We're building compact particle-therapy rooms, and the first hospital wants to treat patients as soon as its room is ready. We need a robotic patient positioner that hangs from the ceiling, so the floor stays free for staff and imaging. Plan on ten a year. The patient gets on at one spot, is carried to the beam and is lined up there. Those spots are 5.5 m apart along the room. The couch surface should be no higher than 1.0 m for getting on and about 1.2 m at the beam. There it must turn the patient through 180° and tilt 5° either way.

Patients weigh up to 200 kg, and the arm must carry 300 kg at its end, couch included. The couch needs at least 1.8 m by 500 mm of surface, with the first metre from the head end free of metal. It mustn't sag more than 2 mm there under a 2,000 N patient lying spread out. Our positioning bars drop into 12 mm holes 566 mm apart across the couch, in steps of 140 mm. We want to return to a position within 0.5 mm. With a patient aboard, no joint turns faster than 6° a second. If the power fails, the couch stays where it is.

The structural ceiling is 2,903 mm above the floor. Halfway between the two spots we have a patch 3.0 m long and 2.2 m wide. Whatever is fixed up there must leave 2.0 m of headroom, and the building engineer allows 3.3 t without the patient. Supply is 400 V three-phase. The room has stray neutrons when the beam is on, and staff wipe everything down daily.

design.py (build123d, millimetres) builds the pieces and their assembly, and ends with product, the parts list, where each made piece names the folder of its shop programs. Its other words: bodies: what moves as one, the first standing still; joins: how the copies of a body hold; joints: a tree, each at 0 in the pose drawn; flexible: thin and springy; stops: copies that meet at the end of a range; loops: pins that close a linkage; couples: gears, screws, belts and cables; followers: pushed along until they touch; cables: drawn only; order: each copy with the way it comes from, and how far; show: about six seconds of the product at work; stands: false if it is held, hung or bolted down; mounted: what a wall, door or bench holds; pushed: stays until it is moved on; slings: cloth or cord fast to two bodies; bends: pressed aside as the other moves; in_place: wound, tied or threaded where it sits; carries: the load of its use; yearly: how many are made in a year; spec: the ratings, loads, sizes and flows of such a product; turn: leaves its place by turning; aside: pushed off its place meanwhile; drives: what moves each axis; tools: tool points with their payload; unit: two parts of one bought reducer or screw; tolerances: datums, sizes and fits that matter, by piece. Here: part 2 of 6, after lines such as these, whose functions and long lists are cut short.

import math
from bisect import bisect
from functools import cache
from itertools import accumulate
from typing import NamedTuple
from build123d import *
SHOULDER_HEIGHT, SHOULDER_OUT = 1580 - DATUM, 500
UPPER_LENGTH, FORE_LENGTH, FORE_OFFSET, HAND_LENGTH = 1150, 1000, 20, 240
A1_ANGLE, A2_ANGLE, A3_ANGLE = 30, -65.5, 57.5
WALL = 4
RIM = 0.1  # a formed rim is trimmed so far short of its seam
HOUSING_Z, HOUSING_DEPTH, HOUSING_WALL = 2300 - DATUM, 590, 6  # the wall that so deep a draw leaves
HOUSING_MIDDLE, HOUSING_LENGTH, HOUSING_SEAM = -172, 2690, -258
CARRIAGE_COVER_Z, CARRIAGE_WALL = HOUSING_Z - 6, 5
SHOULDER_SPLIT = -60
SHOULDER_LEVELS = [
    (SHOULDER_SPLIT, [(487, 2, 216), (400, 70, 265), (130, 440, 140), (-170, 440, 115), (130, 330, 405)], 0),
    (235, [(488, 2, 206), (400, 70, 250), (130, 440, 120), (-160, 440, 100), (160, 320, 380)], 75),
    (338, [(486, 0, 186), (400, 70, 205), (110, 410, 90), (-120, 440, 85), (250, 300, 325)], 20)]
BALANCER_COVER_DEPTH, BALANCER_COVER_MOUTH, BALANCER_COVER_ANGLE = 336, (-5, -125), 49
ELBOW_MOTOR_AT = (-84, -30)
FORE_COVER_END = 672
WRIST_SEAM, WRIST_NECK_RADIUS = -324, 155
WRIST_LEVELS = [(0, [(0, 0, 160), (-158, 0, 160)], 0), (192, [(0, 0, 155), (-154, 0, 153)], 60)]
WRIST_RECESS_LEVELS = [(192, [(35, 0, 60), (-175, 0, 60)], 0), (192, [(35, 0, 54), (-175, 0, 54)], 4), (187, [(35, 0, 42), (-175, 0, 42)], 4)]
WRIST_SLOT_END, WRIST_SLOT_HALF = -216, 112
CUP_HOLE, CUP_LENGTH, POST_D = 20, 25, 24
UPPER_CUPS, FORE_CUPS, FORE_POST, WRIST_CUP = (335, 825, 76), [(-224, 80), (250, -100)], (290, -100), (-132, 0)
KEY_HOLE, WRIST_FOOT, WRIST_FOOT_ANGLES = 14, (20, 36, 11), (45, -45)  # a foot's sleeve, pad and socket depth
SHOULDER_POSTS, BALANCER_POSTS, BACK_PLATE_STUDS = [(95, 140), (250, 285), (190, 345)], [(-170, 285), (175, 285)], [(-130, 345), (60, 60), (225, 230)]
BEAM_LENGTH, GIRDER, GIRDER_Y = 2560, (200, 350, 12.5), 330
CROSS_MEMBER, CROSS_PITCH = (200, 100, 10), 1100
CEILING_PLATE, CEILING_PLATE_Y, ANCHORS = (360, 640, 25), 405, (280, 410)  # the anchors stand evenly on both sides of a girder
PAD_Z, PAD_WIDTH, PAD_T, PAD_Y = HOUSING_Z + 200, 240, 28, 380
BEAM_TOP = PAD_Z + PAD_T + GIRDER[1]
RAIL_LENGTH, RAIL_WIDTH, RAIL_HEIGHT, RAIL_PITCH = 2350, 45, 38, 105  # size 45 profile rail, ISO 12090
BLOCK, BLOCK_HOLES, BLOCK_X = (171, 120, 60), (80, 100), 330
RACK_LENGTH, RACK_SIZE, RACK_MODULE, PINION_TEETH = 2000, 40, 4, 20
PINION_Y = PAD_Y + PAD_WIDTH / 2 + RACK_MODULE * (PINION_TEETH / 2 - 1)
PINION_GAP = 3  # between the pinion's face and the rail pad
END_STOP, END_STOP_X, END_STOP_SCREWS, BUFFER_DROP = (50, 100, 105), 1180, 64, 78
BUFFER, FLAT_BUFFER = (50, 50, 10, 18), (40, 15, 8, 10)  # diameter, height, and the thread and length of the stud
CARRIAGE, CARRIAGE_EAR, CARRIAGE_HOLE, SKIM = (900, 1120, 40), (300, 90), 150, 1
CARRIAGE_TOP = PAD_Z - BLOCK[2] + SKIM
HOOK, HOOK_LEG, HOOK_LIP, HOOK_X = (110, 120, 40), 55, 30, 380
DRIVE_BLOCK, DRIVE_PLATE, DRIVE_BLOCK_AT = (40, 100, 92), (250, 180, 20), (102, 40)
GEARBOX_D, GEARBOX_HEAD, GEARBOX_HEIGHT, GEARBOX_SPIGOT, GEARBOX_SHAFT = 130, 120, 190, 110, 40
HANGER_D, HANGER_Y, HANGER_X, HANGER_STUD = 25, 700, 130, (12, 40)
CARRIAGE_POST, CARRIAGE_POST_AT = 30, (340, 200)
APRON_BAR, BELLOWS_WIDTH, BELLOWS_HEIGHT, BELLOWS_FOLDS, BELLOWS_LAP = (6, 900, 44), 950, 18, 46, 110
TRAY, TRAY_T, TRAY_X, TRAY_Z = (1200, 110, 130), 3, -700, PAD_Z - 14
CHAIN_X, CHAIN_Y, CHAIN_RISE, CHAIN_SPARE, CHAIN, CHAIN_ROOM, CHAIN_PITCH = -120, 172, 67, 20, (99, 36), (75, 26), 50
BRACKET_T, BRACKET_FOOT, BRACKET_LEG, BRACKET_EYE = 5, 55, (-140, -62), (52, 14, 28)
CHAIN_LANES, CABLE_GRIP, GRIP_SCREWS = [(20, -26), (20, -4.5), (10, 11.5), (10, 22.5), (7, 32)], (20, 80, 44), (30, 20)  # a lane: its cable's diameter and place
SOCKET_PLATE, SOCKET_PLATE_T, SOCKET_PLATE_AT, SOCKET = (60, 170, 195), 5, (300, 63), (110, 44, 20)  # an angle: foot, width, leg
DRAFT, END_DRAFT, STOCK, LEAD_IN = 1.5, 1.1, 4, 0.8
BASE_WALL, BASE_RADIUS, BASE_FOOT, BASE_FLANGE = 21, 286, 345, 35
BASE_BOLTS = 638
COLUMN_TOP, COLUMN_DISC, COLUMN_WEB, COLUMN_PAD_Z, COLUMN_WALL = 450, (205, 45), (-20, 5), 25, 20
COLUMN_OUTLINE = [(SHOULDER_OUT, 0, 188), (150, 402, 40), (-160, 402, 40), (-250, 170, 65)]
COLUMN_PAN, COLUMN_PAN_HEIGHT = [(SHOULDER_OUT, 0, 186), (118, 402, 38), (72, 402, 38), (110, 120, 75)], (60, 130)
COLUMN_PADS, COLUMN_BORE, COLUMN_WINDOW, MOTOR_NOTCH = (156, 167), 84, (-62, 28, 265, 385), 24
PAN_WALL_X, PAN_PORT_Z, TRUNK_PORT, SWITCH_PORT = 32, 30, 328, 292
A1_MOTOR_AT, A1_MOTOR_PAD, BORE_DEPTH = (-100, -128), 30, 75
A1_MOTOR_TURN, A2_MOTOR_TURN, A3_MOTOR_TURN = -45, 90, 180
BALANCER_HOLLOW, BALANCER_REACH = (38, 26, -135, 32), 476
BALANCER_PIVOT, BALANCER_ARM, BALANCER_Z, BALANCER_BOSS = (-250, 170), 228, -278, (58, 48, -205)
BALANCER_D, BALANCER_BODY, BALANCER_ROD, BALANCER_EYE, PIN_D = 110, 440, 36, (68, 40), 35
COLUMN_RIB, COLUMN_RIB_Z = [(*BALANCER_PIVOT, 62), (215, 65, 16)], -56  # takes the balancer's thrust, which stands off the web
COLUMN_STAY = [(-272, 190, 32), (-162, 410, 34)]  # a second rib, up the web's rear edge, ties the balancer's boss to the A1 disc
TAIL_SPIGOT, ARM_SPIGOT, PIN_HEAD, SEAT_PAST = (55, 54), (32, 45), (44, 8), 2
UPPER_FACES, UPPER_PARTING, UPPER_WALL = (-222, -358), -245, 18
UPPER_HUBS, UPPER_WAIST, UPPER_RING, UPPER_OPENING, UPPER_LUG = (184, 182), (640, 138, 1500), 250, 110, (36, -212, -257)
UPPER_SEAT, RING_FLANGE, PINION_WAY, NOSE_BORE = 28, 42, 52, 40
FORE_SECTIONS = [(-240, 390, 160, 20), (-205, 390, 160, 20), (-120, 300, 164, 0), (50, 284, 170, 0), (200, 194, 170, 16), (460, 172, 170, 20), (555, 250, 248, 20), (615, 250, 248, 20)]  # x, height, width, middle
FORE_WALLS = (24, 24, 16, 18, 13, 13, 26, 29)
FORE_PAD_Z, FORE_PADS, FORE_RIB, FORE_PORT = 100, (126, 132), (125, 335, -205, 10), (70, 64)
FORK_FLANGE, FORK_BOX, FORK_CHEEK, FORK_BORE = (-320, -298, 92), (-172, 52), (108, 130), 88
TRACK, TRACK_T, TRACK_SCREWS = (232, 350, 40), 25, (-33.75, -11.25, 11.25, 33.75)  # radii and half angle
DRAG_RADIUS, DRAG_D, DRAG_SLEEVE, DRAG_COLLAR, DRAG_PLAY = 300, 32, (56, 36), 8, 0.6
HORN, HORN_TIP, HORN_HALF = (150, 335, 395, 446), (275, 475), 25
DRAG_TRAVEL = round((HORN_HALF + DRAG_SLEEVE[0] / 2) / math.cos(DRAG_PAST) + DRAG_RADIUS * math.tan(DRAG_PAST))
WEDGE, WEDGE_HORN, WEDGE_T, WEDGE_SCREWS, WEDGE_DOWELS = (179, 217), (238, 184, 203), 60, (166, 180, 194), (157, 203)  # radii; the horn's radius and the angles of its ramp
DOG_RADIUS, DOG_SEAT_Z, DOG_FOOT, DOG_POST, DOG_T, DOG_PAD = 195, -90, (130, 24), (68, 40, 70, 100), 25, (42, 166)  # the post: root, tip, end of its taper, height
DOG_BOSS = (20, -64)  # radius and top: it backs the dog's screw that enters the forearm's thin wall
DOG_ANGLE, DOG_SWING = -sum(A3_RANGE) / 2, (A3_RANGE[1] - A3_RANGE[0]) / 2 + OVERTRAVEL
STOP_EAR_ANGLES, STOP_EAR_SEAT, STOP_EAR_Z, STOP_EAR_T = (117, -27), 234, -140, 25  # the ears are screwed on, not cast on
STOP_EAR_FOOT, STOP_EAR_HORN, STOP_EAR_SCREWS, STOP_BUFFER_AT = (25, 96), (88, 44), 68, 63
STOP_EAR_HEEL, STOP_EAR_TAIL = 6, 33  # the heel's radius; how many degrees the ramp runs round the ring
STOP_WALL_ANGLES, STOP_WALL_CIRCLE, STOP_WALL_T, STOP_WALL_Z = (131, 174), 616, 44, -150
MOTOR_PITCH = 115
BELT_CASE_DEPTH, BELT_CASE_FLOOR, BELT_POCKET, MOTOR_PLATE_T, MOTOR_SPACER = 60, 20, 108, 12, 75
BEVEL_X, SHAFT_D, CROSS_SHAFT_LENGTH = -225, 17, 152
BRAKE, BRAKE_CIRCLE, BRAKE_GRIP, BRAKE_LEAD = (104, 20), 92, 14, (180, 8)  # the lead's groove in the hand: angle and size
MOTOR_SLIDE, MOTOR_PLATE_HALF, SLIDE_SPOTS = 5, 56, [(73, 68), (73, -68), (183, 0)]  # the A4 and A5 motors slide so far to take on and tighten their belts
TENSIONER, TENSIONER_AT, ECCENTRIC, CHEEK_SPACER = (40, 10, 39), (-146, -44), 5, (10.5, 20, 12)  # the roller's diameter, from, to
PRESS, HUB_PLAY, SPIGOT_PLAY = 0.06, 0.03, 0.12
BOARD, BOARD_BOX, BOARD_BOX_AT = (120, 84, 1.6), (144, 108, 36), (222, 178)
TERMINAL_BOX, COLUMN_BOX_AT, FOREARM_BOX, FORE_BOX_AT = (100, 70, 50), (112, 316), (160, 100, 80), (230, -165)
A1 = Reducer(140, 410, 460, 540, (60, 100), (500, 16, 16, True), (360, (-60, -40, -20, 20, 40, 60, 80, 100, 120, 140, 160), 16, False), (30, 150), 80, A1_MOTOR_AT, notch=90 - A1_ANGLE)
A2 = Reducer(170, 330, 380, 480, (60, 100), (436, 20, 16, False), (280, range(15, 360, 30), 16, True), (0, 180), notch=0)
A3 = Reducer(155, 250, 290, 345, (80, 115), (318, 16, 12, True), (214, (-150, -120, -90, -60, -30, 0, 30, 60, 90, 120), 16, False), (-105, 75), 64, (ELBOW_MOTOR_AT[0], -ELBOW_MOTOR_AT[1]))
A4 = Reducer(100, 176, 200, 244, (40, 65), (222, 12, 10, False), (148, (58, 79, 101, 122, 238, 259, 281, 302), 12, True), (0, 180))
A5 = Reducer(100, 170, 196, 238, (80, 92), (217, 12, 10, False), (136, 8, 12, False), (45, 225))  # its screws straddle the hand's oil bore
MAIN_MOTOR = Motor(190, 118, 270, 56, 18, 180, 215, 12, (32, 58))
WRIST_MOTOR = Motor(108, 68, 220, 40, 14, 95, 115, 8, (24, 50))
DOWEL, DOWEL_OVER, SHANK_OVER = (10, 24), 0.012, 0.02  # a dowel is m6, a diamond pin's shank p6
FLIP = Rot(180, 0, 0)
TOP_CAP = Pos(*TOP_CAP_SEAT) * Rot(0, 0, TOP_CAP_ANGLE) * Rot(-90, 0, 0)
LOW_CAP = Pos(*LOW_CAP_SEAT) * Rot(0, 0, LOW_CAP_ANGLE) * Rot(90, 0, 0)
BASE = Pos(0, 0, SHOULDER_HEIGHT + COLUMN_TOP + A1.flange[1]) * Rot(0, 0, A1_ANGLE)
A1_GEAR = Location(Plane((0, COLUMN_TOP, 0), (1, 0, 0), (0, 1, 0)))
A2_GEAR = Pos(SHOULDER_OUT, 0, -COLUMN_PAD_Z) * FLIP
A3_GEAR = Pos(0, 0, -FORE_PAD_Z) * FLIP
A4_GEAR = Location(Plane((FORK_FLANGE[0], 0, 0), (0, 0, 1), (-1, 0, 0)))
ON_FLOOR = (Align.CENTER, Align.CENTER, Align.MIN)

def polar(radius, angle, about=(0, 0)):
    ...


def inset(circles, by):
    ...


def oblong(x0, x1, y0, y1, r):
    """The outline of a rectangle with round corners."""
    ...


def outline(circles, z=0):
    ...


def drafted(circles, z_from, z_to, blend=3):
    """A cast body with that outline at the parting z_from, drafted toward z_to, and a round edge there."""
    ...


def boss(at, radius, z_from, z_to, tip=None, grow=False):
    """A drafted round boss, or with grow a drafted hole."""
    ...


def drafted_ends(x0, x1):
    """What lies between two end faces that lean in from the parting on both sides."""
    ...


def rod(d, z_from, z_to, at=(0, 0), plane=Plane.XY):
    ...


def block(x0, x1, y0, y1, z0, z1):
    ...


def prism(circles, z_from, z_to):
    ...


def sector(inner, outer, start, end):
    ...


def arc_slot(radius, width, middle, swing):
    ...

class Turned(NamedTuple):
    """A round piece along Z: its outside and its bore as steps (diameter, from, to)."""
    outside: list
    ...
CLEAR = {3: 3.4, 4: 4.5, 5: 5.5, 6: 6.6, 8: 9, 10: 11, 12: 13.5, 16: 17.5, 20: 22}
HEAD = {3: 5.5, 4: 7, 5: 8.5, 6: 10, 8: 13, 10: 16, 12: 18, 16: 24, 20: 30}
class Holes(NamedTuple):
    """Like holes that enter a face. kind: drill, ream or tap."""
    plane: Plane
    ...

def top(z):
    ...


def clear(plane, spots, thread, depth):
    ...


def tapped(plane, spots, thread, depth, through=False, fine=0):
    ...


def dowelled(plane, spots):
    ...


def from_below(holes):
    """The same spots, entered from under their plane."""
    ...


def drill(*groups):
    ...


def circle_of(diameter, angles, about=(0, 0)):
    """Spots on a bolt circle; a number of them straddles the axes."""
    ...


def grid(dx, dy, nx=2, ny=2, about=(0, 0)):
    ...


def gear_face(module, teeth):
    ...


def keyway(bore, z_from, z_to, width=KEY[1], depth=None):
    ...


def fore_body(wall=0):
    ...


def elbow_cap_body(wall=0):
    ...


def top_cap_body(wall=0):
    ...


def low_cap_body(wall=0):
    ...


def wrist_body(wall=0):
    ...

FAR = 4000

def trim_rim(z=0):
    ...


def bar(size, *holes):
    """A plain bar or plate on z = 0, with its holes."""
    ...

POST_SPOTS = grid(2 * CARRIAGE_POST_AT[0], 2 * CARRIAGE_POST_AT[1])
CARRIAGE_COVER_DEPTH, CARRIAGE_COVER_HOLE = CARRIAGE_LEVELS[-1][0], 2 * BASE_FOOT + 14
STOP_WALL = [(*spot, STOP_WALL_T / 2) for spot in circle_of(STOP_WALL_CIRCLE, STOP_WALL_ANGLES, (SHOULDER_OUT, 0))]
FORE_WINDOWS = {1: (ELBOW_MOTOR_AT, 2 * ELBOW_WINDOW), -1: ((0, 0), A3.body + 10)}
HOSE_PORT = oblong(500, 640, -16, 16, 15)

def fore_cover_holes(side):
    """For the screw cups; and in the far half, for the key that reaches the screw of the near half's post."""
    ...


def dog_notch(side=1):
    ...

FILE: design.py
def fore_cover(side):
    with BuildPart() as shell:
        add(fore_body())
        add(fore_body(WALL), mode=Mode.SUBTRACT)
        trim_rim()
        cuts = [seat * block(-200, 900, -250, 250, 0, 200) for seat in (TOP_CAP, LOW_CAP)] + [block(FORE_COVER_END, FAR, -FAR, FAR, -FAR, FAR)]
        cuts += [rod(FORE_WINDOWS[side][1], 0, FAR, FORE_WINDOWS[side][0]), Plane.XZ * prism(HOSE_PORT, -300, 0)]
        cuts += [rod(holes.d, 100, 200, (x, side * y)) for holes in fore_cover_holes(side) for x, y in holes.spots]
        add(cuts + [Solid.extrude(dog_notch(), (0, 0, FAR))] * (side < 0), mode=Mode.SUBTRACT)
        if side < 0:
            mirror(about=Plane.XZ, mode=Mode.REPLACE)
    return shell.part


def make_forearm_shell_near():
    return fore_cover(1)


def make_forearm_shell_far():
    return fore_cover(-1)


def plain_shell(body):
    with BuildPart() as shell:
        add(body())
        add(body(WALL), mode=Mode.SUBTRACT)
        trim_rim()
    return shell.part


def make_top_cap():
    return plain_shell(top_cap_body)


def make_low_cap():
    return plain_shell(low_cap_body)


def make_elbow_cap():
    return plain_shell(elbow_cap_body)


WRIST_COVER_HOLES = [Holes(top(WRIST_RECESS_LEVELS[-1][0]), [WRIST_CUP], CUP_HOLE, WALL)]


@cache
def make_wrist_shell():
    with BuildPart() as shell:
        add(wrist_body())
        add(wrist_body(WALL), mode=Mode.SUBTRACT)
        trim_rim()
        split(bisect_by=Plane.YZ.offset(WRIST_SEAM))
        add(block(WRIST_SLOT_END, FAR, -FAR, FAR, -FAR, WRIST_SLOT_HALF), mode=Mode.SUBTRACT)
        drill(*WRIST_COVER_HOLES)
    return shell.part


@cache
def make_wrist_foot():
    """Bonded into the nose of a wrist shell, it stands over a screw's head and keeps the shell off the pulley."""
    sleeve, pad, depth = WRIST_FOOT
    floor, socket = FORK_CHEEK[1] + CHEEK_SPACER[2], HEAD[10] / 2 + 0.25
    height = WRIST_LEVELS[-1][0] - floor
    with BuildPart() as foot:
        with BuildSketch(Plane.XZ):
            Polygon((socket, 0), (sleeve / 2, 0), (sleeve / 2, depth - 2), (pad / 2, 2 * depth), (pad / 2, height), (0, height), (0, depth + socket), (socket, depth), align=None)
        revolve(axis=Axis.Z)
        add(Pos(-A5.case_bolts[0] / 2, 0, -floor - RIM) * Rot(0, 0, -WRIST_FOOT_ANGLES[0]) * wrist_body(WALL), mode=Mode.INTERSECT)
    return foot.part


def turned(shape, *holes):
    with BuildPart() as piece:
        revolve(shape.section(), Axis.Z)
        if holes:
            drill(*holes)
    return piece.part


CUP_FLOOR = 5
SCREW_CUP = Turned([(CUP_HOLE - 0.1, 0, CUP_LENGTH)], [(CLEAR[6], 0, CUP_FLOOR), (14, CUP_FLOOR, CUP_LENGTH)], 0.3)
SHOULDER_POST_LENGTH = SHOULDER_LEVELS[-1][0] - WALL - COLUMN_WEB[1]
BALANCER_POST_LENGTH = COLUMN_WEB[0] - SHOULDER_SPLIT + WALL + BALANCER_COVER_DEPTH - CUP_LENGTH
FORE_POST_LENGTH, FORE_POST_SLANT = 140.7, (-2.1, 4.8)


def post_holes(length=None, thread=6):
    return [from_below(tapped(top(0), [(0, 0)], thread, 2.5 * thread + 3))] + [tapped(top(length or 0), [(0, 0)], thread, 2.5 * thread + 3)] * bool(length)


def post(d, length, holes):
    with BuildPart() as piece:
        Cylinder(d / 2, length, align=ON_FLOOR)
        drill(*holes)
    return piece.part


@cache
def make_screw_cup():
    return turned(SCREW_CUP)


@cache
def make_shoulder_post():
    return post(POST_D, SHOULDER_POST_LENGTH, post_holes())


@cache
def make_balancer_post():
    return post(POST_D, BALANCER_POST_LENGTH, post_holes(BALANCER_POST_LENGTH))


def make_forearm_post():
    with BuildPart() as piece:
        add(post(POST_D, FORE_POST_LENGTH + 5, post_holes()))
        split(bisect_by=Plane((0, 0, FORE_POST_LENGTH), z_dir=(*(math.tan(math.radians(a)) for a in FORE_POST_SLANT), -1)))
    return piece.part


# Beam and carriage
def box_section(plane, size, length, *holes):
    with BuildPart() as tube:
        with BuildSketch(plane):
            RectangleRounded(size[0], size[1], 2 * size[2])
            RectangleRounded(size[0] - 2 * size[2], size[1] - 2 * size[2], size[2], mode=Mode.SUBTRACT)
        extrude(amount=length / 2, both=True)
        drill(*holes)
    return tube.part


TRAY_SCREW_Z, TRAY_SCREW_PITCH, SOCKET_PLATE_SPOTS = TRAY[2] - 25, 500, grid(0, 65, 1, 3, (SOCKET_PLATE[0] - 16, 0))
GIRDER_Z = BEAM_TOP - GIRDER[1] / 2
GIRDER_WALL = Plane.XZ.offset(GIRDER[0] / 2)
GIRDER_HOLES = [tapped(GIRDER_WALL, grid(TRAY_SCREW_PITCH, 0, 3, 1, (TRAY_X - HOUSING_MIDDLE, TRAY_Z + TRAY_SCREW_Z - GIRDER_Z)), 8, GIRDER[2], True),
                tapped(GIRDER_WALL, [(x + SOCKET_PLATE_AT[0] - HOUSING_MIDDLE, y + SOCKET_PLATE_AT[1]) for x, y in SOCKET_PLATE_SPOTS], 8, GIRDER[2], True)]
BRACKET_SPOTS = grid(0, 32, 1, 2, (BRACKET_FOOT - 16, BRACKET_LEG[0] + 28))
CROSS_MEMBER_HOLES = [tapped(top(CROSS_MEMBER[1] / 2), [(x, CHAIN_Y + y) for x, y in BRACKET_SPOTS], 8, CROSS_MEMBER[2], True)]


@cache
def make_girder():
    return box_section(Plane.YZ, GIRDER, BEAM_LENGTH, *GIRDER_HOLES)


@cache
def make_cross_member():
    return box_section(Plane.XZ, CROSS_MEMBER, 2 * GIRDER_Y - GIRDER[0], *CROSS_MEMBER_HOLES)


CEILING_PLATE_HOLES = [Holes(top(CEILING_PLATE[2]), grid(*ANCHORS, about=(0, GIRDER_Y - CEILING_PLATE_Y)), 25, CEILING_PLATE[2]),  # for M24 anchors, each open from below
                       tapped(top(CEILING_PLATE[2]), grid(2 * HANGER_X, 0, 2, 1, (0, HANGER_Y - CEILING_PLATE_Y)), HANGER_STUD[0], CEILING_PLATE[2], True)]


@cache
def make_ceiling_plate():
    return bar(CEILING_PLATE, *CEILING_PLATE_HOLES)


HANGER_LENGTH = BEAM_TOP - HOUSING_Z - HOUSING_WALL
HANGER_HOLES = [*post_holes(thread=8), tapped(top(HANGER_LENGTH), [(0, 0)], HANGER_STUD[0], HANGER_STUD[1] / 2 + 4)]


@cache
def make_hanger():
    return post(HANGER_D, HANGER_LENGTH, HANGER_HOLES)


RAIL_SPOTS, RACK_SPOTS = grid(RAIL_PITCH, 0, 23, 1), grid(250, 0, 8, 1, (0, 15))
SWITCH_AT, SWITCH_SCREWS = (END_STOP_X - BUFFER[1] - 20, -95), 30  # a switch trips 20 before its buffer
PAD_SHOULDER = (END_STOP_X - 20, 10, 2)
PAD_HOLES = [from_below(tapped(top(0), RAIL_SPOTS, 12, 17)), from_below(tapped(top(0), [(x, y + PAD_WIDTH / 2 - RACK_SIZE) for x, y in RACK_SPOTS], 10, 18)),
             from_below(tapped(top(0), [spot for way in (1, -1) for spot in grid(SWITCH_SCREWS, 0, 2, 1, (way * SWITCH_AT[0], SWITCH_AT[1]))], 6, 14)),
             from_below(tapped(top(0), grid(2 * END_STOP_X + END_STOP[0], END_STOP_SCREWS), 12, 18))]


@cache
def make_rail_pad():
    with BuildPart() as pad:
        Box(BEAM_LENGTH, PAD_WIDTH, PAD_T, align=ON_FLOOR)
        add(block(-PAD_SHOULDER[0], PAD_SHOULDER[0], -RAIL_WIDTH / 2 - PAD_SHOULDER[1], -RAIL_WIDTH / 2, -PAD_SHOULDER[2], 0))
        drill(*PAD_HOLES)
    return pad.part


END_STOP_HOLES = [tapped(Plane((-END_STOP[0] / 2, 0, END_STOP[2] - BUFFER_DROP), z_dir=(-1, 0, 0)), [(0, 0)], BUFFER[2], BUFFER[3] + 3), clear(top(END_STOP[2]), grid(0, END_STOP_SCREWS, 1, 2), 12, END_STOP[2])]


@cache
def make_end_stop():
    return bar(END_STOP, *END_STOP_HOLES)


HOOK_SCREWS, BASE_SEAT = (15, 40), 2 * (BASE_RADIUS - BASE_WALL)
BLOCK_SEATS = [oblong(x - 92, x + 92, y - 66, y + 66, 12) for x, y in grid(2 * BLOCK_X, 2 * PAD_Y)]
DRIVE_BLOCK_SPOTS = grid(2 * DRIVE_BLOCK_AT[0], 60, about=(0, DRIVE_BLOCK_AT[1]))
GEARBOX_SPOTS = circle_of(200, 4)
BASE_ANGLES = [a + b for a in range(45, 360, 90) for b in (-14, 14)]
CARRIAGE_HOLES = [from_below(clear(top(0), [spot for at in grid(2 * BLOCK_X, 2 * PAD_Y) for spot in grid(*BLOCK_HOLES, about=at)], 12, CARRIAGE[2])),
                  from_below(clear(top(0), [spot for y in HOOK_SCREWS for spot in grid(2 * HOOK_X, CARRIAGE[1] - 2 * y)], 12, CARRIAGE[2])),
                  clear(top(CARRIAGE[2]), POST_SPOTS, 8, CARRIAGE[2]),
                  tapped(top(CARRIAGE[2]), circle_of(BASE_BOLTS, [a + A1_ANGLE for a in BASE_ANGLES]), 20, CARRIAGE[2], True),
                  tapped(top(CARRIAGE[2]), [(x, y + PINION_Y) for x, y in DRIVE_BLOCK_SPOTS], 12, 22),
                  tapped(top(CARRIAGE[2]), [(x + CHAIN_X, y + CHAIN_Y) for x, y in BRACKET_SPOTS], 8, 16)]


def carriage_outline():
    with BuildSketch() as plate:
        Rectangle(*CARRIAGE[:2])
        with Locations((0, CARRIAGE[1] / 2)):
            Rectangle(CARRIAGE_EAR[0], 2 * CARRIAGE_EAR[1])
        fillet(plate.vertices(), 25)
        Circle(CARRIAGE_HOLE / 2, mode=Mode.SUBTRACT)
    return plate.sketch.face()


def make_carriage_plate():
    with BuildPart() as plate:
        extrude(carriage_outline(), CARRIAGE[2], dir=(0, 0, 1))
        add([rod(2 * BASE_FOOT + 6, 0, SKIM) - rod(BASE_SEAT, 0, SKIM), *(prism(circles, CARRIAGE[2] - SKIM, CARRIAGE[2]) for circles in BLOCK_SEATS)], mode=Mode.SUBTRACT)
        drill(*CARRIAGE_HOLES)
    return plate.part


HOOK_HOLES = [tapped(Plane.XZ, [(x, HOOK[2] / 2) for x in HOOK_SCREWS], 12, 22)]


def hook_outline():
    with BuildSketch() as hook:
        Polygon((0, 0), (HOOK_LEG, 0), (HOOK_LEG, HOOK[1] - HOOK_LIP), (HOOK[0], HOOK[1] - HOOK_LIP), HOOK[:2], (0, HOOK[1]), align=None)
        fillet(hook.vertices().filter_by(lambda v: v.Y > 0), 8)
    return hook.sketch.face()


@cache
def make_catch_hook():
    with BuildPart() as hook:
        extrude(hook_outline(), HOOK[2], dir=(0, 0, 1))
        drill(*HOOK_HOLES)
    return hook.part


DRIVE_BLOCK_HOLES = [clear(top(DRIVE_BLOCK[2]), grid(0, 60, 1, 2), 12, DRIVE_BLOCK[2]),
                     tapped(Plane((-DRIVE_BLOCK[0] / 2, 0, PAD_Z - CARRIAGE_TOP - RACK_SIZE / 2), z_dir=(-1, 0, 0)), [(0, 0)], 12, DRIVE_BLOCK[0], True)]
DRIVE_PLATE_HOLES = [clear(top(DRIVE_PLATE[2]), DRIVE_BLOCK_SPOTS, 12, DRIVE_PLATE[2]), tapped(top(DRIVE_PLATE[2]), GEARBOX_SPOTS, 10, DRIVE_PLATE[2], True)]


@cache
def make_drive_block():
    return bar(DRIVE_BLOCK, *DRIVE_BLOCK_HOLES)


def seat(d, z_mouth, z_floor, at=(0, 0), plane=Plane.XY):
    """A bore with a lead-in at its mouth."""
    way = math.copysign(LEAD_IN, z_floor - z_mouth)
    section = Face(Wire.make_polygon([(r, 0, z) for r, z in [(0, z_mouth), (d / 2 + LEAD_IN, z_mouth), (d / 2, z_mouth + way), (d / 2, z_floor), (0, z_floor)]]))
    return Location(plane) * Pos(*at) * Solid.revolve(section, 360, Axis.Z)


def make_drive_plate():
    with BuildPart() as plate:
        Box(*DRIVE_PLATE, align=ON_FLOOR)
        add(seat(GEARBOX_SPIGOT, DRIVE_PLATE[2], 0), mode=Mode.SUBTRACT)
        drill(*DRIVE_PLATE_HOLES)
    return plate.part


PINION_KEY = (12, 3.3)  # DIN 6885-1


def gear_blank(module, teeth, width, bore):
    return Turned([(module * (teeth + 2), 0, width)], [(bore, 0, width)])


def spur_gear(module, teeth, width, bore, *key):
    with BuildPart() as gear:
        extrude(gear_face(module, teeth), width, dir=(0, 0, 1))
        revolve(Turned([(module * (teeth + 3), 0, width)], [(bore, 0, width)]).section(), Axis.Z, mode=Mode.INTERSECT)
        add(keyway(bore, 0, width, *key), mode=Mode.SUBTRACT)
    return gear.part


def make_rail_pinion():
    return spur_gear(RACK_MODULE, PINION_TEETH, RACK_SIZE - PINION_GAP, GEARBOX_SHAFT - PRESS, *PINION_KEY)


POST_FOOT = CARRIAGE_COVER_Z - CARRIAGE_COVER_DEPTH + CARRIAGE_WALL
CARRIAGE_Z = CARRIAGE_TOP - CARRIAGE[2]
APRON_Z = HOUSING_Z + HOUSING_WALL
CARRIAGE_POST_HOLES = post_holes(CARRIAGE_Z - POST_FOOT, 8) + [tapped(Plane.YZ.offset(CARRIAGE_POST / 2), [(0, APRON_Z + APRON_BAR[2] - 10 - POST_FOOT)], 6, 14)]
APRON_BAR_HOLES = [clear(Plane.YZ.offset(APRON_BAR[0] / 2), grid(2 * CARRIAGE_POST_AT[1], 0, 2, 1, (0, APRON_BAR[2] - 10)), 6, APRON_BAR[0])]
SLOT_BAR = (20, BELLOWS_WIDTH, 20)


@cache
def make_carriage_post():
    return bar((CARRIAGE_POST, CARRIAGE_POST, CARRIAGE_Z - POST_FOOT), *CARRIAGE_POST_HOLES)


@cache
def make_apron_bar():
    return bar(APRON_BAR, *APRON_BAR_HOLES)


@cache
def make_slot_bar():
    return bar(SLOT_BAR)


def angle_section(foot, height, t):
    """A bent angle in the XZ plane: its foot along X, its leg along Z, with an inner radius of one and a half thicknesses."""
    with BuildSketch(Plane.XZ) as section:
        Polygon((0, 0), (foot, 0), (foot, t), (t, t), (t, height), (0, height), align=None)
        for corner, r in ((0, 2.5 * t), (t, 1.5 * t)):
            fillet(section.vertices().filter_by(lambda v: abs(v.X - corner) + abs(v.Y - corner) < 0.01), r)
    return section.sketch


TRAY_HOLES = [clear(Plane.YZ.offset(TRAY_T), grid(TRAY_SCREW_PITCH, 0, 3, 1, (0, TRAY_SCREW_Z)), 8, TRAY_T)]
BRACKET_HOLES = [clear(top(BRACKET_T), BRACKET_SPOTS, 8, BRACKET_T), clear(Plane.YZ.offset(BRACKET_T), grid(CHAIN[0] - 11, 0, 2, 1, (0, CHAIN_RISE)), 5, BRACKET_T),
                 tapped(Plane.YZ.offset(BRACKET_T), grid(GRIP_SCREWS[0], 0, 2, 1, (0, CHAIN_RISE + GRIP_SCREWS[1])), 5, BRACKET_T, True)]


def make_chain_tray():
    with BuildPart() as tray:
        extrude(angle_section(TRAY[1], TRAY[2], TRAY_T), TRAY[0] / 2, both=True)
        drill(*TRAY_HOLES)
    return tray.part


@cache
def make_chain_bracket():
    with BuildPart() as bracket:
        extrude(Pos(0, BRACKET_LEG[0]) * angle_section(BRACKET_FOOT, CHAIN_RISE + BRACKET_EYE[2], BRACKET_T), BRACKET_EYE[0] - BRACKET_LEG[0], dir=(0, 1, 0))
        add(block(0, BRACKET_FOOT, BRACKET_LEG[1], BRACKET_EYE[0], 0, CHAIN_RISE - BRACKET_EYE[1]), mode=Mode.SUBTRACT)
        Box(BRACKET_FOOT, CHAIN_ROOM[0], CHAIN_RISE + CHAIN_ROOM[1] / 2, align=ON_FLOOR, mode=Mode.SUBTRACT)
        drill(*BRACKET_HOLES)
    return bracket.part

SOCKET_SPOTS, SOCKET_SCREWS = grid(0, 90, 1, 2, (110, 0)), (SOCKET[0] + 20, SOCKET[1] - 10)
SOCKET_FACE = Plane((SOCKET_PLATE_T, 0, 0), (0, 0, 1), (1, 0, 0))
SOCKET_PLATE_HOLES = [clear(top(SOCKET_PLATE_T), SOCKET_PLATE_SPOTS, 8, SOCKET_PLATE_T),
                      tapped(SOCKET_FACE, [spot for at in SOCKET_SPOTS for spot in grid(*SOCKET_SCREWS, about=at)], 4, SOCKET_PLATE_T, True)]


def make_socket_plate():
    """It turns the sockets along the beam, where their hoods and cables have 500 of room."""
    foot, width, leg = SOCKET_PLATE
    with BuildPart() as plate:
        extrude(angle_section(foot, leg, SOCKET_PLATE_T), width / 2, both=True)
        with BuildSketch(SOCKET_FACE), Locations(SOCKET_SPOTS):
            RectangleRounded(SOCKET[0] + 1, SOCKET[1] + 1, 3)
        extrude(amount=-SOCKET_PLATE_T, mode=Mode.SUBTRACT)
        drill(*SOCKET_PLATE_HOLES)
    return plate.part


# The holes that reducers, boxes and motors ask of the links.
def engagement(thread):
    return 1.5 * thread


def case_spots(gear):
    return circle_of(*gear.case_bolts[:2])


def dowel_spots(gear):
    return circle_of(gear.dowel_circle or gear.carrier_bolts[0], gear.dowels)


def carrier_holes(gear, place, wall=0, depth=0):
    """In the link that lies on the carrier's face: the bolt circle, and the dowels that locate it."""
    face, (circle, angles, thread, is_tapped) = Plane(place), gear.carrier_bolts
    bolts = from_below(clear(face.offset(-wall), circle_of(circle, angles), thread, wall)) if is_tapped else tapped(face, circle_of(circle, angles), thread, depth or engagement(thread) + 3)
    return [bolts, dowelled(face, dowel_spots(gear))]


def case_holes(gear, place, wall=0, depth=0):
    """In the link that lies behind the case's flange."""
    face, thread = Plane(place).offset(gear.flange[1]), gear.case_bolts[2]
    return clear(face.offset(wall), case_spots(gear), thread, wall) if wall else from_below(tapped(face, case_spots(gear), thread, depth))


def box_ears(size):
    return grid(size[0] + 16, 0, 2, 1)


def motor_holes(motor, place, depth, through=False):
    return tapped(Plane(place), circle_of(motor.circle, 4), motor.thread, depth, through)


# Cast links
BASE_HEIGHT = CARRIAGE_Z + SKIM - BASE.position.Z
BASE_HOLES = [case_holes(A1, Pos(0, 0, -A1.flange[1]), BASE_FLANGE), from_below(clear(top(BASE_HEIGHT - BASE_FLANGE), circle_of(BASE_BOLTS, BASE_ANGLES), 20, BASE_FLANGE)),
              clear(top(BASE_FLANGE), circle_of(A1.case_bolts[0], range(0, 360, 90)), 8, BASE_FLANGE),  # these two take the machining fixture
              from_below(clear(top(BASE_HEIGHT - BASE_FLANGE), circle_of(BASE_BOLTS, range(0, 360, 90)), 8, BASE_FLANGE))]


def base_casting():
    lean = lambda z: z * math.tan(math.radians(DRAFT))
    low, high, neck, bore = -STOCK, BASE_HEIGHT + STOCK, BASE_HEIGHT - BASE_FLANGE, A1.body / 2 - STOCK
    with BuildPart() as casting:
        with BuildSketch(Plane.XZ) as section:
            Polygon((bore - lean(BASE_FLANGE), low), (BASE_RADIUS, low), (BASE_RADIUS + lean(neck), neck), (BASE_FOOT - lean(BASE_FLANGE), neck), (BASE_FOOT, high),
                    (BASE_RADIUS - BASE_WALL + lean(high), high), (BASE_RADIUS - BASE_WALL + 1, BASE_FLANGE), (bore, BASE_FLANGE), align=None)
            fillet(section.vertices().filter_by(lambda v: v.Y == neck and v.X < BASE_FOOT - 10), 8)
            fillet(section.vertices().filter_by(lambda v: v.Y == BASE_FLANGE and v.X > bore), 3)
        revolve(axis=Axis.Z)
    return casting.part


def make_base():
    with BuildPart() as base:
        add(base_casting())
        Box(FAR, FAR, BASE_HEIGHT, align=ON_FLOOR, mode=Mode.INTERSECT)
        add(seat(A1.body, 0, BASE_FLANGE + 1), mode=Mode.SUBTRACT)
        drill(*BASE_HOLES)
    return base.part


TRACK_HOLES = from_below(clear(top(0), circle_of(A1.case_bolts[0], TRACK_SCREWS), 16, TRACK_T))
DRAG_PIN = Turned([(DRAG_D, -DRAG_COLLAR - DRAG_SLEEVE[1], -DRAG_COLLAR), (DRAG_SLEEVE[0], -DRAG_COLLAR, 0), (DRAG_D, 0, TRACK_T + DRAG_PLAY)])


def track_outline():
    inner, outer, half = TRACK
    with BuildSketch() as track:
        add(sector(inner, outer, -half, half))
        fillet(track.vertices(), 10)
    return track.sketch.face()


def track_slot():
    with BuildSketch() as slot:
        with Locations((DRAG_RADIUS, 0)):
            SlotOverall(2 * DRAG_TRAVEL + DRAG_D, DRAG_D + DRAG_PLAY, rotation=90)
    return slot.sketch.face()


def make_stop_track():
    with BuildPart() as track:
        extrude(track_outline(), TRACK_T, dir=(0, 0, 1))
        extrude(track_slot(), TRACK_T, dir=(0, 0, 1), mode=Mode.SUBTRACT)
        drill(TRACK_HOLES)
    return track.part


def make_drag_pin():
    return turned(DRAG_PIN, *pin_holes(DRAG_PIN))


A1_MOTOR = A1_GEAR * Pos(*A1_MOTOR_AT, -A1_MOTOR_PAD) * FLIP * Rot(0, 0, A1_MOTOR_TURN)
A2_MOTOR = Pos(SHOULDER_OUT, 0, COLUMN_PAD_Z) * Rot(0, 0, A2_MOTOR_TURN)
COLUMN_BOX, FORE_BOX = Pos(*COLUMN_BOX_AT, COLUMN_WEB[1]) * Rot(0, 0, 90), Pos(*FORE_BOX_AT, FORE_RIB[3])
BOARD_BOX_SCREWS = grid(70, 0, 2, 1)
BOX_PORT_Z, BOX_PORTS = PAN_PORT_Z - COLUMN_WEB[1], (0, 24)
SIGNAL_PORTS, PAN_WALL = [BOARD_BOX_AT[1] + y for y in BOX_PORTS], Plane((PAN_WALL_X, 0, PAN_PORT_Z), (0, 1, 0), (-1, 0, 0))
WEB_T = COLUMN_WEB[1] - COLUMN_WEB[0]
COLUMN_HOLES = [*carrier_holes(A2, A2_GEAR, 2 * COLUMN_PAD_Z), from_below(clear(top(COLUMN_WEB[0]), SHOULDER_POSTS, 6, WEB_T)), clear(top(COLUMN_WEB[1]), BALANCER_POSTS, 6, WEB_T),
                *carrier_holes(A1, A1_GEAR), motor_holes(MAIN_MOTOR, A2_MOTOR, 26), from_below(tapped(top(COLUMN_WEB[0]), BACK_PLATE_STUDS, 6, 14)),
                tapped(Plane(COLUMN_BOX), box_ears(TERMINAL_BOX), 6, 14), tapped(Plane((*BOARD_BOX_AT, COLUMN_WEB[1])), BOARD_BOX_SCREWS, 6, 14),
                *(Holes(PAN_WALL, [(y, 0) for y in ports], d, COLUMN_WALL + 6) for ports, d in (([TRUNK_PORT], 25), (SIGNAL_PORTS, 13), ([SWITCH_PORT], 13))),
                clear(top(COLUMN_WEB[1]), [(-120, 280), (-100, 62), (290, -10), (400, 190)], 8, WEB_T)]  # the last take the machining fixture


def column_core(prints=1):
    mouth, floor, depth, bore = BALANCER_HOLLOW
    return boss(BALANCER_PIVOT, mouth, COLUMN_WEB[1], depth, floor).fuse(boss(BALANCER_PIVOT, mouth, COLUMN_WEB[1], COLUMN_WEB[1] + prints), rod(bore, depth, BALANCER_BOSS[2] - STOCK - prints, BALANCER_PIVOT))


def column_casting():
    (radius, thick), (low, high), axis = COLUMN_DISC, COLUMN_PAN_HEIGHT, (SHOULDER_OUT, 0)
    lean, under = radius * math.tan(math.radians(END_DRAFT)), COLUMN_TOP - thick
    with BuildPart() as disc:
        with BuildSketch(Plane.YZ):
            Polygon((under, 0), (under + lean, -radius), (COLUMN_TOP + 1, -radius), (COLUMN_TOP + 1 + lean, 0), (COLUMN_TOP + 1, radius), (under + lean, radius), align=None)
        extrude(amount=radius, both=True)
        add(rod(2 * radius - 2, -FAR, 0, plane=Plane.XZ), mode=Mode.INTERSECT)
        with BuildSketch(Plane.XZ):
            Polygon((-FAR, COLUMN_WEB[1] + 2), (MOTOR_NOTCH, COLUMN_WEB[1] + 2), (MOTOR_NOTCH + lean, radius), (-FAR, radius), align=None)
        extrude(amount=FAR, both=True, mode=Mode.SUBTRACT)
    with BuildPart() as casting:
        add(drafted(COLUMN_PAN, 0, high))
        add(drafted(inset(COLUMN_PAN, COLUMN_WALL - 3), high + 1, COLUMN_WEB[1], 5), mode=Mode.SUBTRACT)
        with BuildSketch(Plane.YZ):
            Polygon((-FAR, low), (COLUMN_PAN[-1][1], low), (under, high - 5), (FAR, high - 5), (FAR, FAR), (-FAR, FAR), align=None)
        extrude(amount=FAR, both=True, mode=Mode.SUBTRACT)
        for z, pad in zip(COLUMN_WEB[::-1], COLUMN_PADS):
            add([drafted(COLUMN_OUTLINE, 0, z), boss(axis, pad, 0, math.copysign(COLUMN_PAD_Z + STOCK, z))])
        add([disc.part, drafted(COLUMN_RIB, 0, COLUMN_RIB_Z), drafted(COLUMN_STAY, 0, COLUMN_RIB_Z), drafted(STOP_WALL, 0, STOP_WALL_Z)])
        add([drafted(oblong(*edges, 10), 0, way * HORN_HALF) for edges in (HORN, (HORN_TIP[0], HORN[1] + 3, HORN[2] - 3, HORN_TIP[1])) for way in (1, -1)])
        add(boss(BALANCER_PIVOT, BALANCER_BOSS[0], COLUMN_WEB[0], BALANCER_BOSS[2] - STOCK, BALANCER_BOSS[1]))
        add(column_core(), mode=Mode.SUBTRACT)
        for way in (1, -1):
            add(drafted(oblong(*COLUMN_WINDOW, 30), way * 30, -way * 5), mode=Mode.SUBTRACT)
    return casting.part


def make_column():
    axis, tip = (SHOULDER_OUT, 0), BALANCER_BOSS[2]
    with BuildPart() as column:
        add(column_casting())
        add(block(-FAR, COLUMN_DISC[0], COLUMN_TOP, FAR, -FAR, FAR), mode=Mode.SUBTRACT)
        add([rod(2 * COLUMN_PADS[0] + 4, COLUMN_PAD_Z, FAR, axis), rod(2 * COLUMN_PADS[1] + 4, -COLUMN_PAD_Z, -FAR, axis), rod(2 * BALANCER_BOSS[0], tip, -FAR, BALANCER_PIVOT)], mode=Mode.SUBTRACT)
        add([seat(MAIN_MOTOR.spigot + SPIGOT_PLAY, COLUMN_PAD_Z, -COLUMN_PAD_Z, axis), seat(TAIL_SPIGOT[0], tip, tip + TAIL_SPIGOT[1] + SEAT_PAST, BALANCER_PIVOT), seat(COLUMN_BORE, 0, -BORE_DEPTH, plane=Plane(A1_GEAR))], mode=Mode.SUBTRACT)
        drill(*COLUMN_HOLES)
    return column.part


TAIL_COLLAR, ARM_JOURNAL = BALANCER_BOSS[2] - BALANCER_Z - BALANCER_EYE[1] / 2 - 0.2, BALANCER_EYE[1] + 2
TAIL_PIN = Turned([(TAIL_SPIGOT[0] + PRESS, -TAIL_SPIGOT[1], 0), (TAIL_SPIGOT[0] + 7, 0, TAIL_COLLAR), (PIN_D - 0.05, TAIL_COLLAR, TAIL_COLLAR + BALANCER_EYE[1] + 0.4)], [], 1)
ARM_PIN = Turned([(ARM_SPIGOT[0] + PRESS, -ARM_SPIGOT[1], 0), (PIN_D - 0.05, 0, ARM_JOURNAL), (PIN_HEAD[0], ARM_JOURNAL, ARM_JOURNAL + PIN_HEAD[1])])
TAIL_PIN_ROOT = from_below(tapped(top(-TAIL_SPIGOT[1]), [(0, 0)], 12, 24))  # a screw inside the boss draws the pin home
ARM_PIN_BORE = clear(top(ARM_PIN.outside[-1][2]), [(0, 0)], 12, ARM_PIN.outside[-1][2] + ARM_SPIGOT[1])


def pin_holes(pin):
    return [tapped(top(pin.outside[-1][2]), [(0, 0)], 12, 24)]


def make_tail_pin():
    return turned(TAIL_PIN, *pin_holes(TAIL_PIN), TAIL_PIN_ROOT)


def make_arm_pin():
    return turned(ARM_PIN, ARM_PIN_BORE)


UPPER_OUTLINE = [(0, 0, UPPER_HUBS[0]), (UPPER_WAIST[0], -sum(UPPER_WAIST[1:]), -UPPER_WAIST[2]), (UPPER_LENGTH, 0, UPPER_HUBS[1]), (UPPER_WAIST[0], sum(UPPER_WAIST[1:]), -UPPER_WAIST[2])]
A2_FACE, A3_FACE, LUG_AT, ELBOW_AT = -COLUMN_PAD_Z - A2.flange[1], -FORE_PAD_Z - A3.flange[1], (0, -BALANCER_ARM), (UPPER_LENGTH, 0)
A3_SEAT_D = A3.case_bolts[0] + HEAD[12] + 2
UPPER_CUP_SPOTS = [(x, y) for x in UPPER_CUPS[:2] for y in (UPPER_CUPS[2], -UPPER_CUPS[2])]
UPPER_ARM_HOLES = [case_holes(A3, Pos(*ELBOW_AT) * A3_GEAR, UPPER_SEAT), case_holes(A2, Pos(-SHOULDER_OUT, 0) * A2_GEAR, depth=28), tapped(top(UPPER_FACES[0]), UPPER_CUP_SPOTS, 6, UPPER_WALL, True),
                   Holes(top(UPPER_FACES[0]), grid(200, 0, 3, 1, (UPPER_LENGTH / 2, 0)), 12, UPPER_FACES[0] - UPPER_FACES[1])]  # the last take the machining fixture


STOP_EARS = [Rot(0, 0, angle) * Pos(STOP_EAR_SEAT, 0, STOP_EAR_Z) * side * Pos(0, 0, -STOP_EAR_T / 2) for angle, side in zip(STOP_EAR_ANGLES, (Pos(), FLIP))]
STOP_EAR_SPOTS = grid(STOP_EAR_SCREWS, 0, 2, 1, (0, STOP_EAR_T / 2))
STOP_EAR_HOLES = [clear(Plane.YZ.offset(STOP_EAR_FOOT[0]), STOP_EAR_SPOTS, 12, STOP_EAR_FOOT[0]),
                  tapped(Plane((STOP_BUFFER_AT, STOP_EAR_HORN[1] / 2, STOP_EAR_T / 2), z_dir=(0, 1, 0)), [(0, 0)], BUFFER[2], BUFFER[3] + 3)]
STOP_EAR_SINK = Holes(Plane.YZ.offset(STOP_EAR_HORN[0]), STOP_EAR_SPOTS[:1], HEAD[12] + 1, STOP_EAR_HORN[0] - STOP_EAR_FOOT[0])
STOP_EAR_THREADS = [tapped(Plane(ear * Location(Plane.YZ)), STOP_EAR_SPOTS, 12, 23) for ear in STOP_EARS]
STOP_FLAT_FLOOR = STOP_EAR_Z - STOP_EAR_T / 2 - 1
ARM_PIN_THREAD = from_below(tapped(top(UPPER_LUG[2] + ARM_SPIGOT[1] + SEAT_PAST), [LUG_AT], 12, 26))
WEDGE_SEAT = Pos(*ELBOW_AT, UPPER_FACES[0] - SKIM)
WEDGE_SPOTS = [circle_of(sum(WEDGE), angles) for angles in (WEDGE_SCREWS, WEDGE_DOWELS)]
WEDGE_SEAT_HOLES = [tapped(Plane(WEDGE_SEAT), WEDGE_SPOTS[0], 16, UPPER_WALL, True), Holes(Plane(WEDGE_SEAT), WEDGE_SPOTS[1], DOWEL[0], UPPER_WALL, "ream")]
WEDGE_ENDS = [Plane(Rot(0, 0, way * DOG_SWING) * Pos(DOG_RADIUS, way * (DOG_POST[1] / 2 + FLAT_BUFFER[1]), WEDGE_T - FLAT_BUFFER[0] / 2) * Rot(way * 90, 0, 0)) for way in (1, -1)]
WEDGE_SINKS = Holes(top(WEDGE_T), WEDGE_SPOTS[0], HEAD[16] + 2, 17)
WEDGE_HOLES = [clear(top(WEDGE_T - WEDGE_SINKS.depth), WEDGE_SPOTS[0], 16, WEDGE_T - WEDGE_SINKS.depth), Holes(top(WEDGE_T), WEDGE_SPOTS[1], DOWEL[0], WEDGE_T, "ream"),
               *(tapped(end, [(0, 0)], FLAT_BUFFER[2], FLAT_BUFFER[3] + 2) for end in WEDGE_ENDS)]


def stop_flats():
    """Each ends in a shoulder behind its ear."""
    return [Rot(0, 0, angle) * outline(oblong(STOP_EAR_SEAT, UPPER_RING + 6, *sorted((-way * STOP_EAR_FOOT[1] / 2, way * STOP_EAR_FOOT[1])), STOP_EAR_HEEL)) for angle, way in zip(STOP_EAR_ANGLES, (1, -1))]


def stop_ear_outline():
    (foot, length), (reach, root), axis = STOP_EAR_FOOT, STOP_EAR_HORN, (-STOP_EAR_SEAT, 0)
    with BuildSketch() as ear:
        Polygon((0, root / 2), polar(STOP_EAR_SEAT, -STOP_EAR_TAIL, axis), polar(UPPER_RING + 6, -STOP_EAR_TAIL, axis), (reach, -root / 2), (reach, root / 2), align=None)
        with Locations(axis):
            Circle(UPPER_RING - 1, mode=Mode.SUBTRACT)
        Rectangle(foot, length, align=(Align.MIN, Align.CENTER))
        fillet(ear.vertices().filter_by(lambda v: v.X > foot - 1), 2.5)
        fillet(ear.vertices().sort_by_distance((0, -length / 2))[0], STOP_EAR_HEEL)
    return ear.sketch.face()


@cache
def make_stop_ear():
    with BuildPart() as ear:
        extrude(stop_ear_outline(), STOP_EAR_T, dir=(0, 0, 1))
        drill(STOP_EAR_SINK, *STOP_EAR_HOLES)
    return ear.part


def wedge_seat():
    return Pos(*ELBOW_AT) * arc_slot((WEDGE[0] + WEDGE_HORN[0]) / 2 + 1, WEDGE_HORN[0] - WEDGE[0] + 6, 180, 32)


def wedge_outline():
    (inner, outer), (horn, start, end) = WEDGE, WEDGE_HORN
    with BuildSketch() as wedge:
        add(sector(inner, outer, DOG_SWING, 360 - DOG_SWING))
        Polygon(polar(outer - 1, start), polar(horn, end), polar(horn, 360 - DOG_SWING), polar(DOG_RADIUS, 360 - DOG_SWING), align=None)
        for face in WEDGE_ENDS:
            split(bisect_by=face, keep=Keep.BOTTOM)
    return wedge.sketch.face()


def make_elbow_wedge():
    with BuildPart() as wedge:
        extrude(wedge_outline(), WEDGE_T, dir=(0, 0, 1))
        drill(WEDGE_SINKS, *WEDGE_HOLES)
    return wedge.part


def upper_arm_outside():
    with BuildPart() as casting:
        add([drafted(UPPER_OUTLINE, UPPER_PARTING, z, blend) for z, blend in zip(UPPER_FACES, (6, 15))])
        add([boss((0, 0), UPPER_RING, UPPER_PARTING, A2_FACE + STOCK), boss(ELBOW_AT, A3.outside / 2 + 4, UPPER_PARTING, A3_FACE + STOCK)])
        add([boss(LUG_AT, UPPER_LUG[0], UPPER_PARTING, z) for z in (UPPER_LUG[1], UPPER_LUG[2] - STOCK)])
    return casting.part


def upper_arm_room(prints=1):
    """The core: both hubs and the passage between them, with a print through each opening."""
    near, far = UPPER_FACES[0] - UPPER_WALL, UPPER_FACES[1] + UPPER_WALL
    with BuildPart() as room:
        add(prism(inset(UPPER_OUTLINE, UPPER_WALL), far, near))
        add(rod(2 * (UPPER_RING - UPPER_WALL - 4), A2_FACE - RING_FLANGE, UPPER_PARTING + UPPER_WALL))
        fillet(room.edges().filter_by(Plane.XY), 6)
        add([rod(A3.outside, near + 1, A3_FACE - UPPER_SEAT - STOCK, ELBOW_AT), rod(2 * UPPER_LUG[0], 0, -FAR, LUG_AT)], mode=Mode.SUBTRACT)
        add([rod(2 * (UPPER_HUBS[0] - UPPER_WALL - 10), near - 10, UPPER_FACES[0]), boss((0, 0), A2.body / 2 - STOCK, A2_FACE - RING_FLANGE - 5, A2_FACE + STOCK + prints),
             boss((0, 0), UPPER_OPENING, far + 5, UPPER_FACES[1] - prints), boss(ELBOW_AT, A3.body / 2 - STOCK, near - 15, A3_FACE + STOCK + prints),
             boss(ELBOW_AT, A3_SEAT_D / 2 - STOCK / 2, far + 8, UPPER_FACES[1] - prints)])
    return room.part


def make_upper_arm():
    with BuildPart() as arm:
        add(upper_arm_outside())
        add(upper_arm_room(), mode=Mode.SUBTRACT)
        split(bisect_by=top(A2_FACE), keep=Keep.BOTTOM)
        add([rod(A3.outside + 20, A3_FACE, 0, ELBOW_AT), rod(A3_SEAT_D, A3_FACE - UPPER_SEAT, -FAR, ELBOW_AT), rod(2 * UPPER_LUG[0] + 2, UPPER_LUG[2], -FAR, LUG_AT)], mode=Mode.SUBTRACT)
        add([seat(A2.body, A2_FACE, A2_FACE - RING_FLANGE - 2), seat(A3.body, A3_FACE, A3_FACE - UPPER_SEAT, ELBOW_AT), seat(ARM_SPIGOT[0], UPPER_LUG[2], UPPER_LUG[2] + ARM_SPIGOT[1] + SEAT_PAST, LUG_AT)], mode=Mode.SUBTRACT)
        extrude([Pos(0, 0, STOP_FLAT_FLOOR) * flat for flat in stop_flats()], FAR, dir=(0, 0, 1), mode=Mode.SUBTRACT)
        extrude(Pos(0, 0, WEDGE_SEAT.position.Z) * wedge_seat(), FAR, dir=(0, 0, 1), mode=Mode.SUBTRACT)
        drill(*UPPER_ARM_HOLES, *STOP_EAR_THREADS, *WEDGE_SEAT_HOLES, ARM_PIN_THREAD)
    return arm.part


A3_MOTOR = Pos(*ELBOW_MOTOR_AT, FORE_PAD_Z) * Rot(0, 0, A3_MOTOR_TURN)
FORE_REAR, FORE_NOSE = FORE_SECTIONS[0][0], FORE_SECTIONS[-1][0]
ALONG_FORE = Plane((0, FORE_OFFSET, 0), (0, 1, 0), (1, 0, 0))
BELT_CASE_SPOTS = [(x, y) for x in (-105, -35, 35, 105) for y in (-68, 68)]
FORE_FIXTURE, FORE_FOOT = [(-220, -60), (-220, 0), (430, FORE_OFFSET)], (12, FORE_SECTIONS[-1][2] / 2)  # holes and feet for machining
DOG = Rot(0, 0, DOG_ANGLE) * Location(Plane((DOG_RADIUS - DOG_T / 2, 0, DOG_SEAT_Z), (0, -1, 0), (1, 0, 0)))
DOG_SCREWS = DOG_FOOT[0] - 32
DOG_HOLES = from_below(clear(Plane.XZ.offset(-DOG_FOOT[1]), grid(DOG_SCREWS, 0, 2, 1, (0, DOG_T / 2)), 16, DOG_FOOT[1]))
DOG_THREADS = from_below(tapped(Plane(Rot(0, 0, DOG_ANGLE)).offset(DOG_SEAT_Z), grid(0, DOG_SCREWS, 1, 2, (DOG_RADIUS, 0)), 16, 31))
FOREARM_HOLES = [*carrier_holes(A3, A3_GEAR, depth=38), case_holes(A4, Pos(FORE_LENGTH, FORE_OFFSET) * A4_GEAR, depth=23), motor_holes(MAIN_MOTOR, A3_MOTOR, 25),
                 from_below(tapped(ALONG_FORE.offset(FORE_REAR), BELT_CASE_SPOTS, 8, 21)), tapped(Plane(FORE_BOX), box_ears(FOREARM_BOX), 6, 2 * FORE_RIB[3], True),
                 tapped(top(FORE_SECTIONS[0][2] / 2), FORE_CUPS[:1], 6, 14), from_below(tapped(top(-FORE_SECTIONS[0][2] / 2), FORE_CUPS[:1], 6, 14)),
                 from_below(tapped(top(-FORE_RIB[3]), FORE_CUPS[1:], 6, 2 * FORE_RIB[3], True)), from_below(clear(top(-FORE_RIB[3]), [FORE_POST], 6, 2 * FORE_RIB[3])),
                 clear(top(FORE_FOOT[1]), FORE_FIXTURE, 8, 72), from_below(clear(top(-FORE_FOOT[1]), FORE_FIXTURE, 8, 72))]


def dog_outline():
    (length, foot), (root, tip, taper, height) = DOG_FOOT, DOG_POST
    side = [(length / 2, 0), (length / 2, foot), (root / 2, foot), (tip / 2, taper), (tip / 2, height)]
    with BuildSketch() as dog:
        Polygon(*side, *((-x, y) for x, y in side[::-1]), align=None)
        fillet(dog.vertices().filter_by(lambda v: v.Y > 0), 2.5)
    return dog.sketch.face()


def make_elbow_dog():
    with BuildPart() as dog:
        extrude(dog_outline(), DOG_T, dir=(0, 0, 1))
        drill(DOG_HOLES)
    return dog.part


def dog_seat():
    """A slot across the pad, whose sides take the dog's thrust."""
    half = DOG_FOOT[0] / 2 + 0.2
    return Rot(0, 0, DOG_ANGLE) * outline(oblong(DOG_RADIUS - 35, DOG_RADIUS + 35, -half, half, 11))


def oval_loft(sections):
    """A body along X through ovals (x, height, width, middle)."""
    return Solid.make_loft([Plane.YZ.offset(x) * outline([(middle + way * (height - width) / 2, 0, width / 2) for way in (1, -1)]).outer_wire() for x, height, width, middle in sections], ruled=True)


def forearm_outside():
    (x0, *rear), (x1, *front) = FORE_SECTIONS[0], FORE_SECTIONS[-1]
    with BuildPart() as casting:
        add(oval_loft([(x0 - 2 * STOCK, *rear), *FORE_SECTIONS[1:-1], (x1 + 2 * STOCK, *front)]))
        add(drafted_ends(x0 - STOCK, x1 + STOCK), mode=Mode.INTERSECT)
        add([boss(ELBOW_MOTOR_AT, FORE_PADS[0], 0, FORE_PAD_Z + STOCK), boss((0, 0), FORE_PADS[1], 0, -FORE_PAD_Z - STOCK)])
        add([drafted(oblong(*FORE_RIB[:3], 0, 25), 0, way * FORE_RIB[3]) for way in (1, -1)])
        add([boss(spot, FORE_FOOT[0], way * 70, way * FORE_FOOT[1]) for spot in FORE_FIXTURE[:2] for way in (1, -1)])
        add(Rot(0, 0, DOG_ANGLE) * Pos(DOG_RADIUS, 0) * drafted(oblong(-DOG_PAD[0] / 2, DOG_PAD[0] / 2, -DOG_PAD[1] / 2, DOG_PAD[1] / 2, 12), 0, -FORE_PAD_Z))
    return casting.part


def forearm_room(prints=STOCK + 1):
    (x0, *rear), *rows, (x1, *front) = [(x, height - 2 * wall, width - 2 * wall, middle) for (x, height, width, middle), wall in zip(FORE_SECTIONS, FORE_WALLS)]
    with BuildPart() as room:
        add(oval_loft([(x0 - prints, *rear), *rows, (x1, *front), (x1 + prints, *front)]))
        add(rod(FORE_PORT[1], 80, 145 + prints, (FORE_PORT[0], 0), Plane.XZ))
        add(Rot(0, 0, DOG_ANGLE) * boss((DOG_RADIUS, DOG_SCREWS / 2), DOG_BOSS[0], DOG_SEAT_Z, DOG_BOSS[1]), mode=Mode.SUBTRACT)
    return room.part


def make_forearm():
    with BuildPart() as arm:
        add(forearm_outside())
        add(forearm_room(), mode=Mode.SUBTRACT)
        add(block(FORE_REAR, FORE_NOSE, -FAR, FAR, -FAR, FAR), mode=Mode.INTERSECT)
        add([rod(2 * FORE_PADS[0], FORE_PAD_Z, FAR, ELBOW_MOTOR_AT), rod(2 * FORE_PADS[1], -FORE_PAD_Z, -FAR)], mode=Mode.SUBTRACT)
        add([seat(MAIN_MOTOR.spigot + SPIGOT_PLAY, FORE_PAD_Z, FORE_PAD_Z - 5, ELBOW_MOTOR_AT), rod(PINION_WAY, -FORE_PAD_Z, FORE_PAD_Z, ELBOW_MOTOR_AT), seat(A3.bore, -FORE_PAD_Z, -50),
             seat(A4.body, FORE_NOSE, FORE_NOSE - NOSE_BORE, plane=ALONG_FORE)], mode=Mode.SUBTRACT)
        extrude(Pos(0, 0, DOG_SEAT_Z) * dog_seat(), FAR, dir=(0, 0, -1), mode=Mode.SUBTRACT)
        drill(*FOREARM_HOLES, DOG_THREADS)
    return arm.part


# Wrist drive
MOTOR_SPOTS, BRAKE_SPOTS = grid(MOTOR_PITCH, 0, 3, 1), circle_of(BRAKE_CIRCLE, (0, 120, 240))
COUPLING, COUPLING_SCREWS = (45, -85, -15), [(WRIST_MOTOR.shaft[0], -30), (SHAFT_D, -63)]  # from the motor's flange
BELT_CASE_OUTLINE = [(way * MOTOR_PITCH, 0, FORE_SECTIONS[0][2] / 2) for way in (1, -1)]
MOTOR_PLATE_OUTLINE = oblong(-MOTOR_PLATE_HALF, MOTOR_PLATE_HALF, -FORE_SECTIONS[0][2] / 2, FORE_SECTIONS[0][2] / 2, 6)
SLIDE_OUTLINE = [BELT_CASE_OUTLINE[0], *((MOTOR_PLATE_HALF + 10, y, r) for _, y, r in MOTOR_PLATE_OUTLINE[1:3])]
SLIDE_SLOTS = [[(x + way * MOTOR_SLIDE / 2, y, CLEAR[8] / 2) for way in (1, -1)] for x, y in SLIDE_SPOTS]
PLATE_SPOTS, PLATE_DOWELS = BELT_CASE_SPOTS[2:6], [(0, y) for _, y in BELT_CASE_SPOTS[:2]]
BELT_CASE_SINKS = from_below(Holes(top(0), BELT_CASE_SPOTS[:2] + BELT_CASE_SPOTS[6:], HEAD[8] + 2, 9))
BELT_CASE_HOLES = [clear(top(BELT_CASE_DEPTH), BELT_CASE_SPOTS, 8, BELT_CASE_DEPTH), tapped(top(BELT_CASE_DEPTH), BRAKE_SPOTS, 5, 13)]
BELT_CASE_REAR_HOLES = [from_below(tapped(top(0), [(way * x, y) for way in (1, -1) for x, y in SLIDE_SPOTS], 8, 19)), from_below(dowelled(top(0), PLATE_DOWELS))]
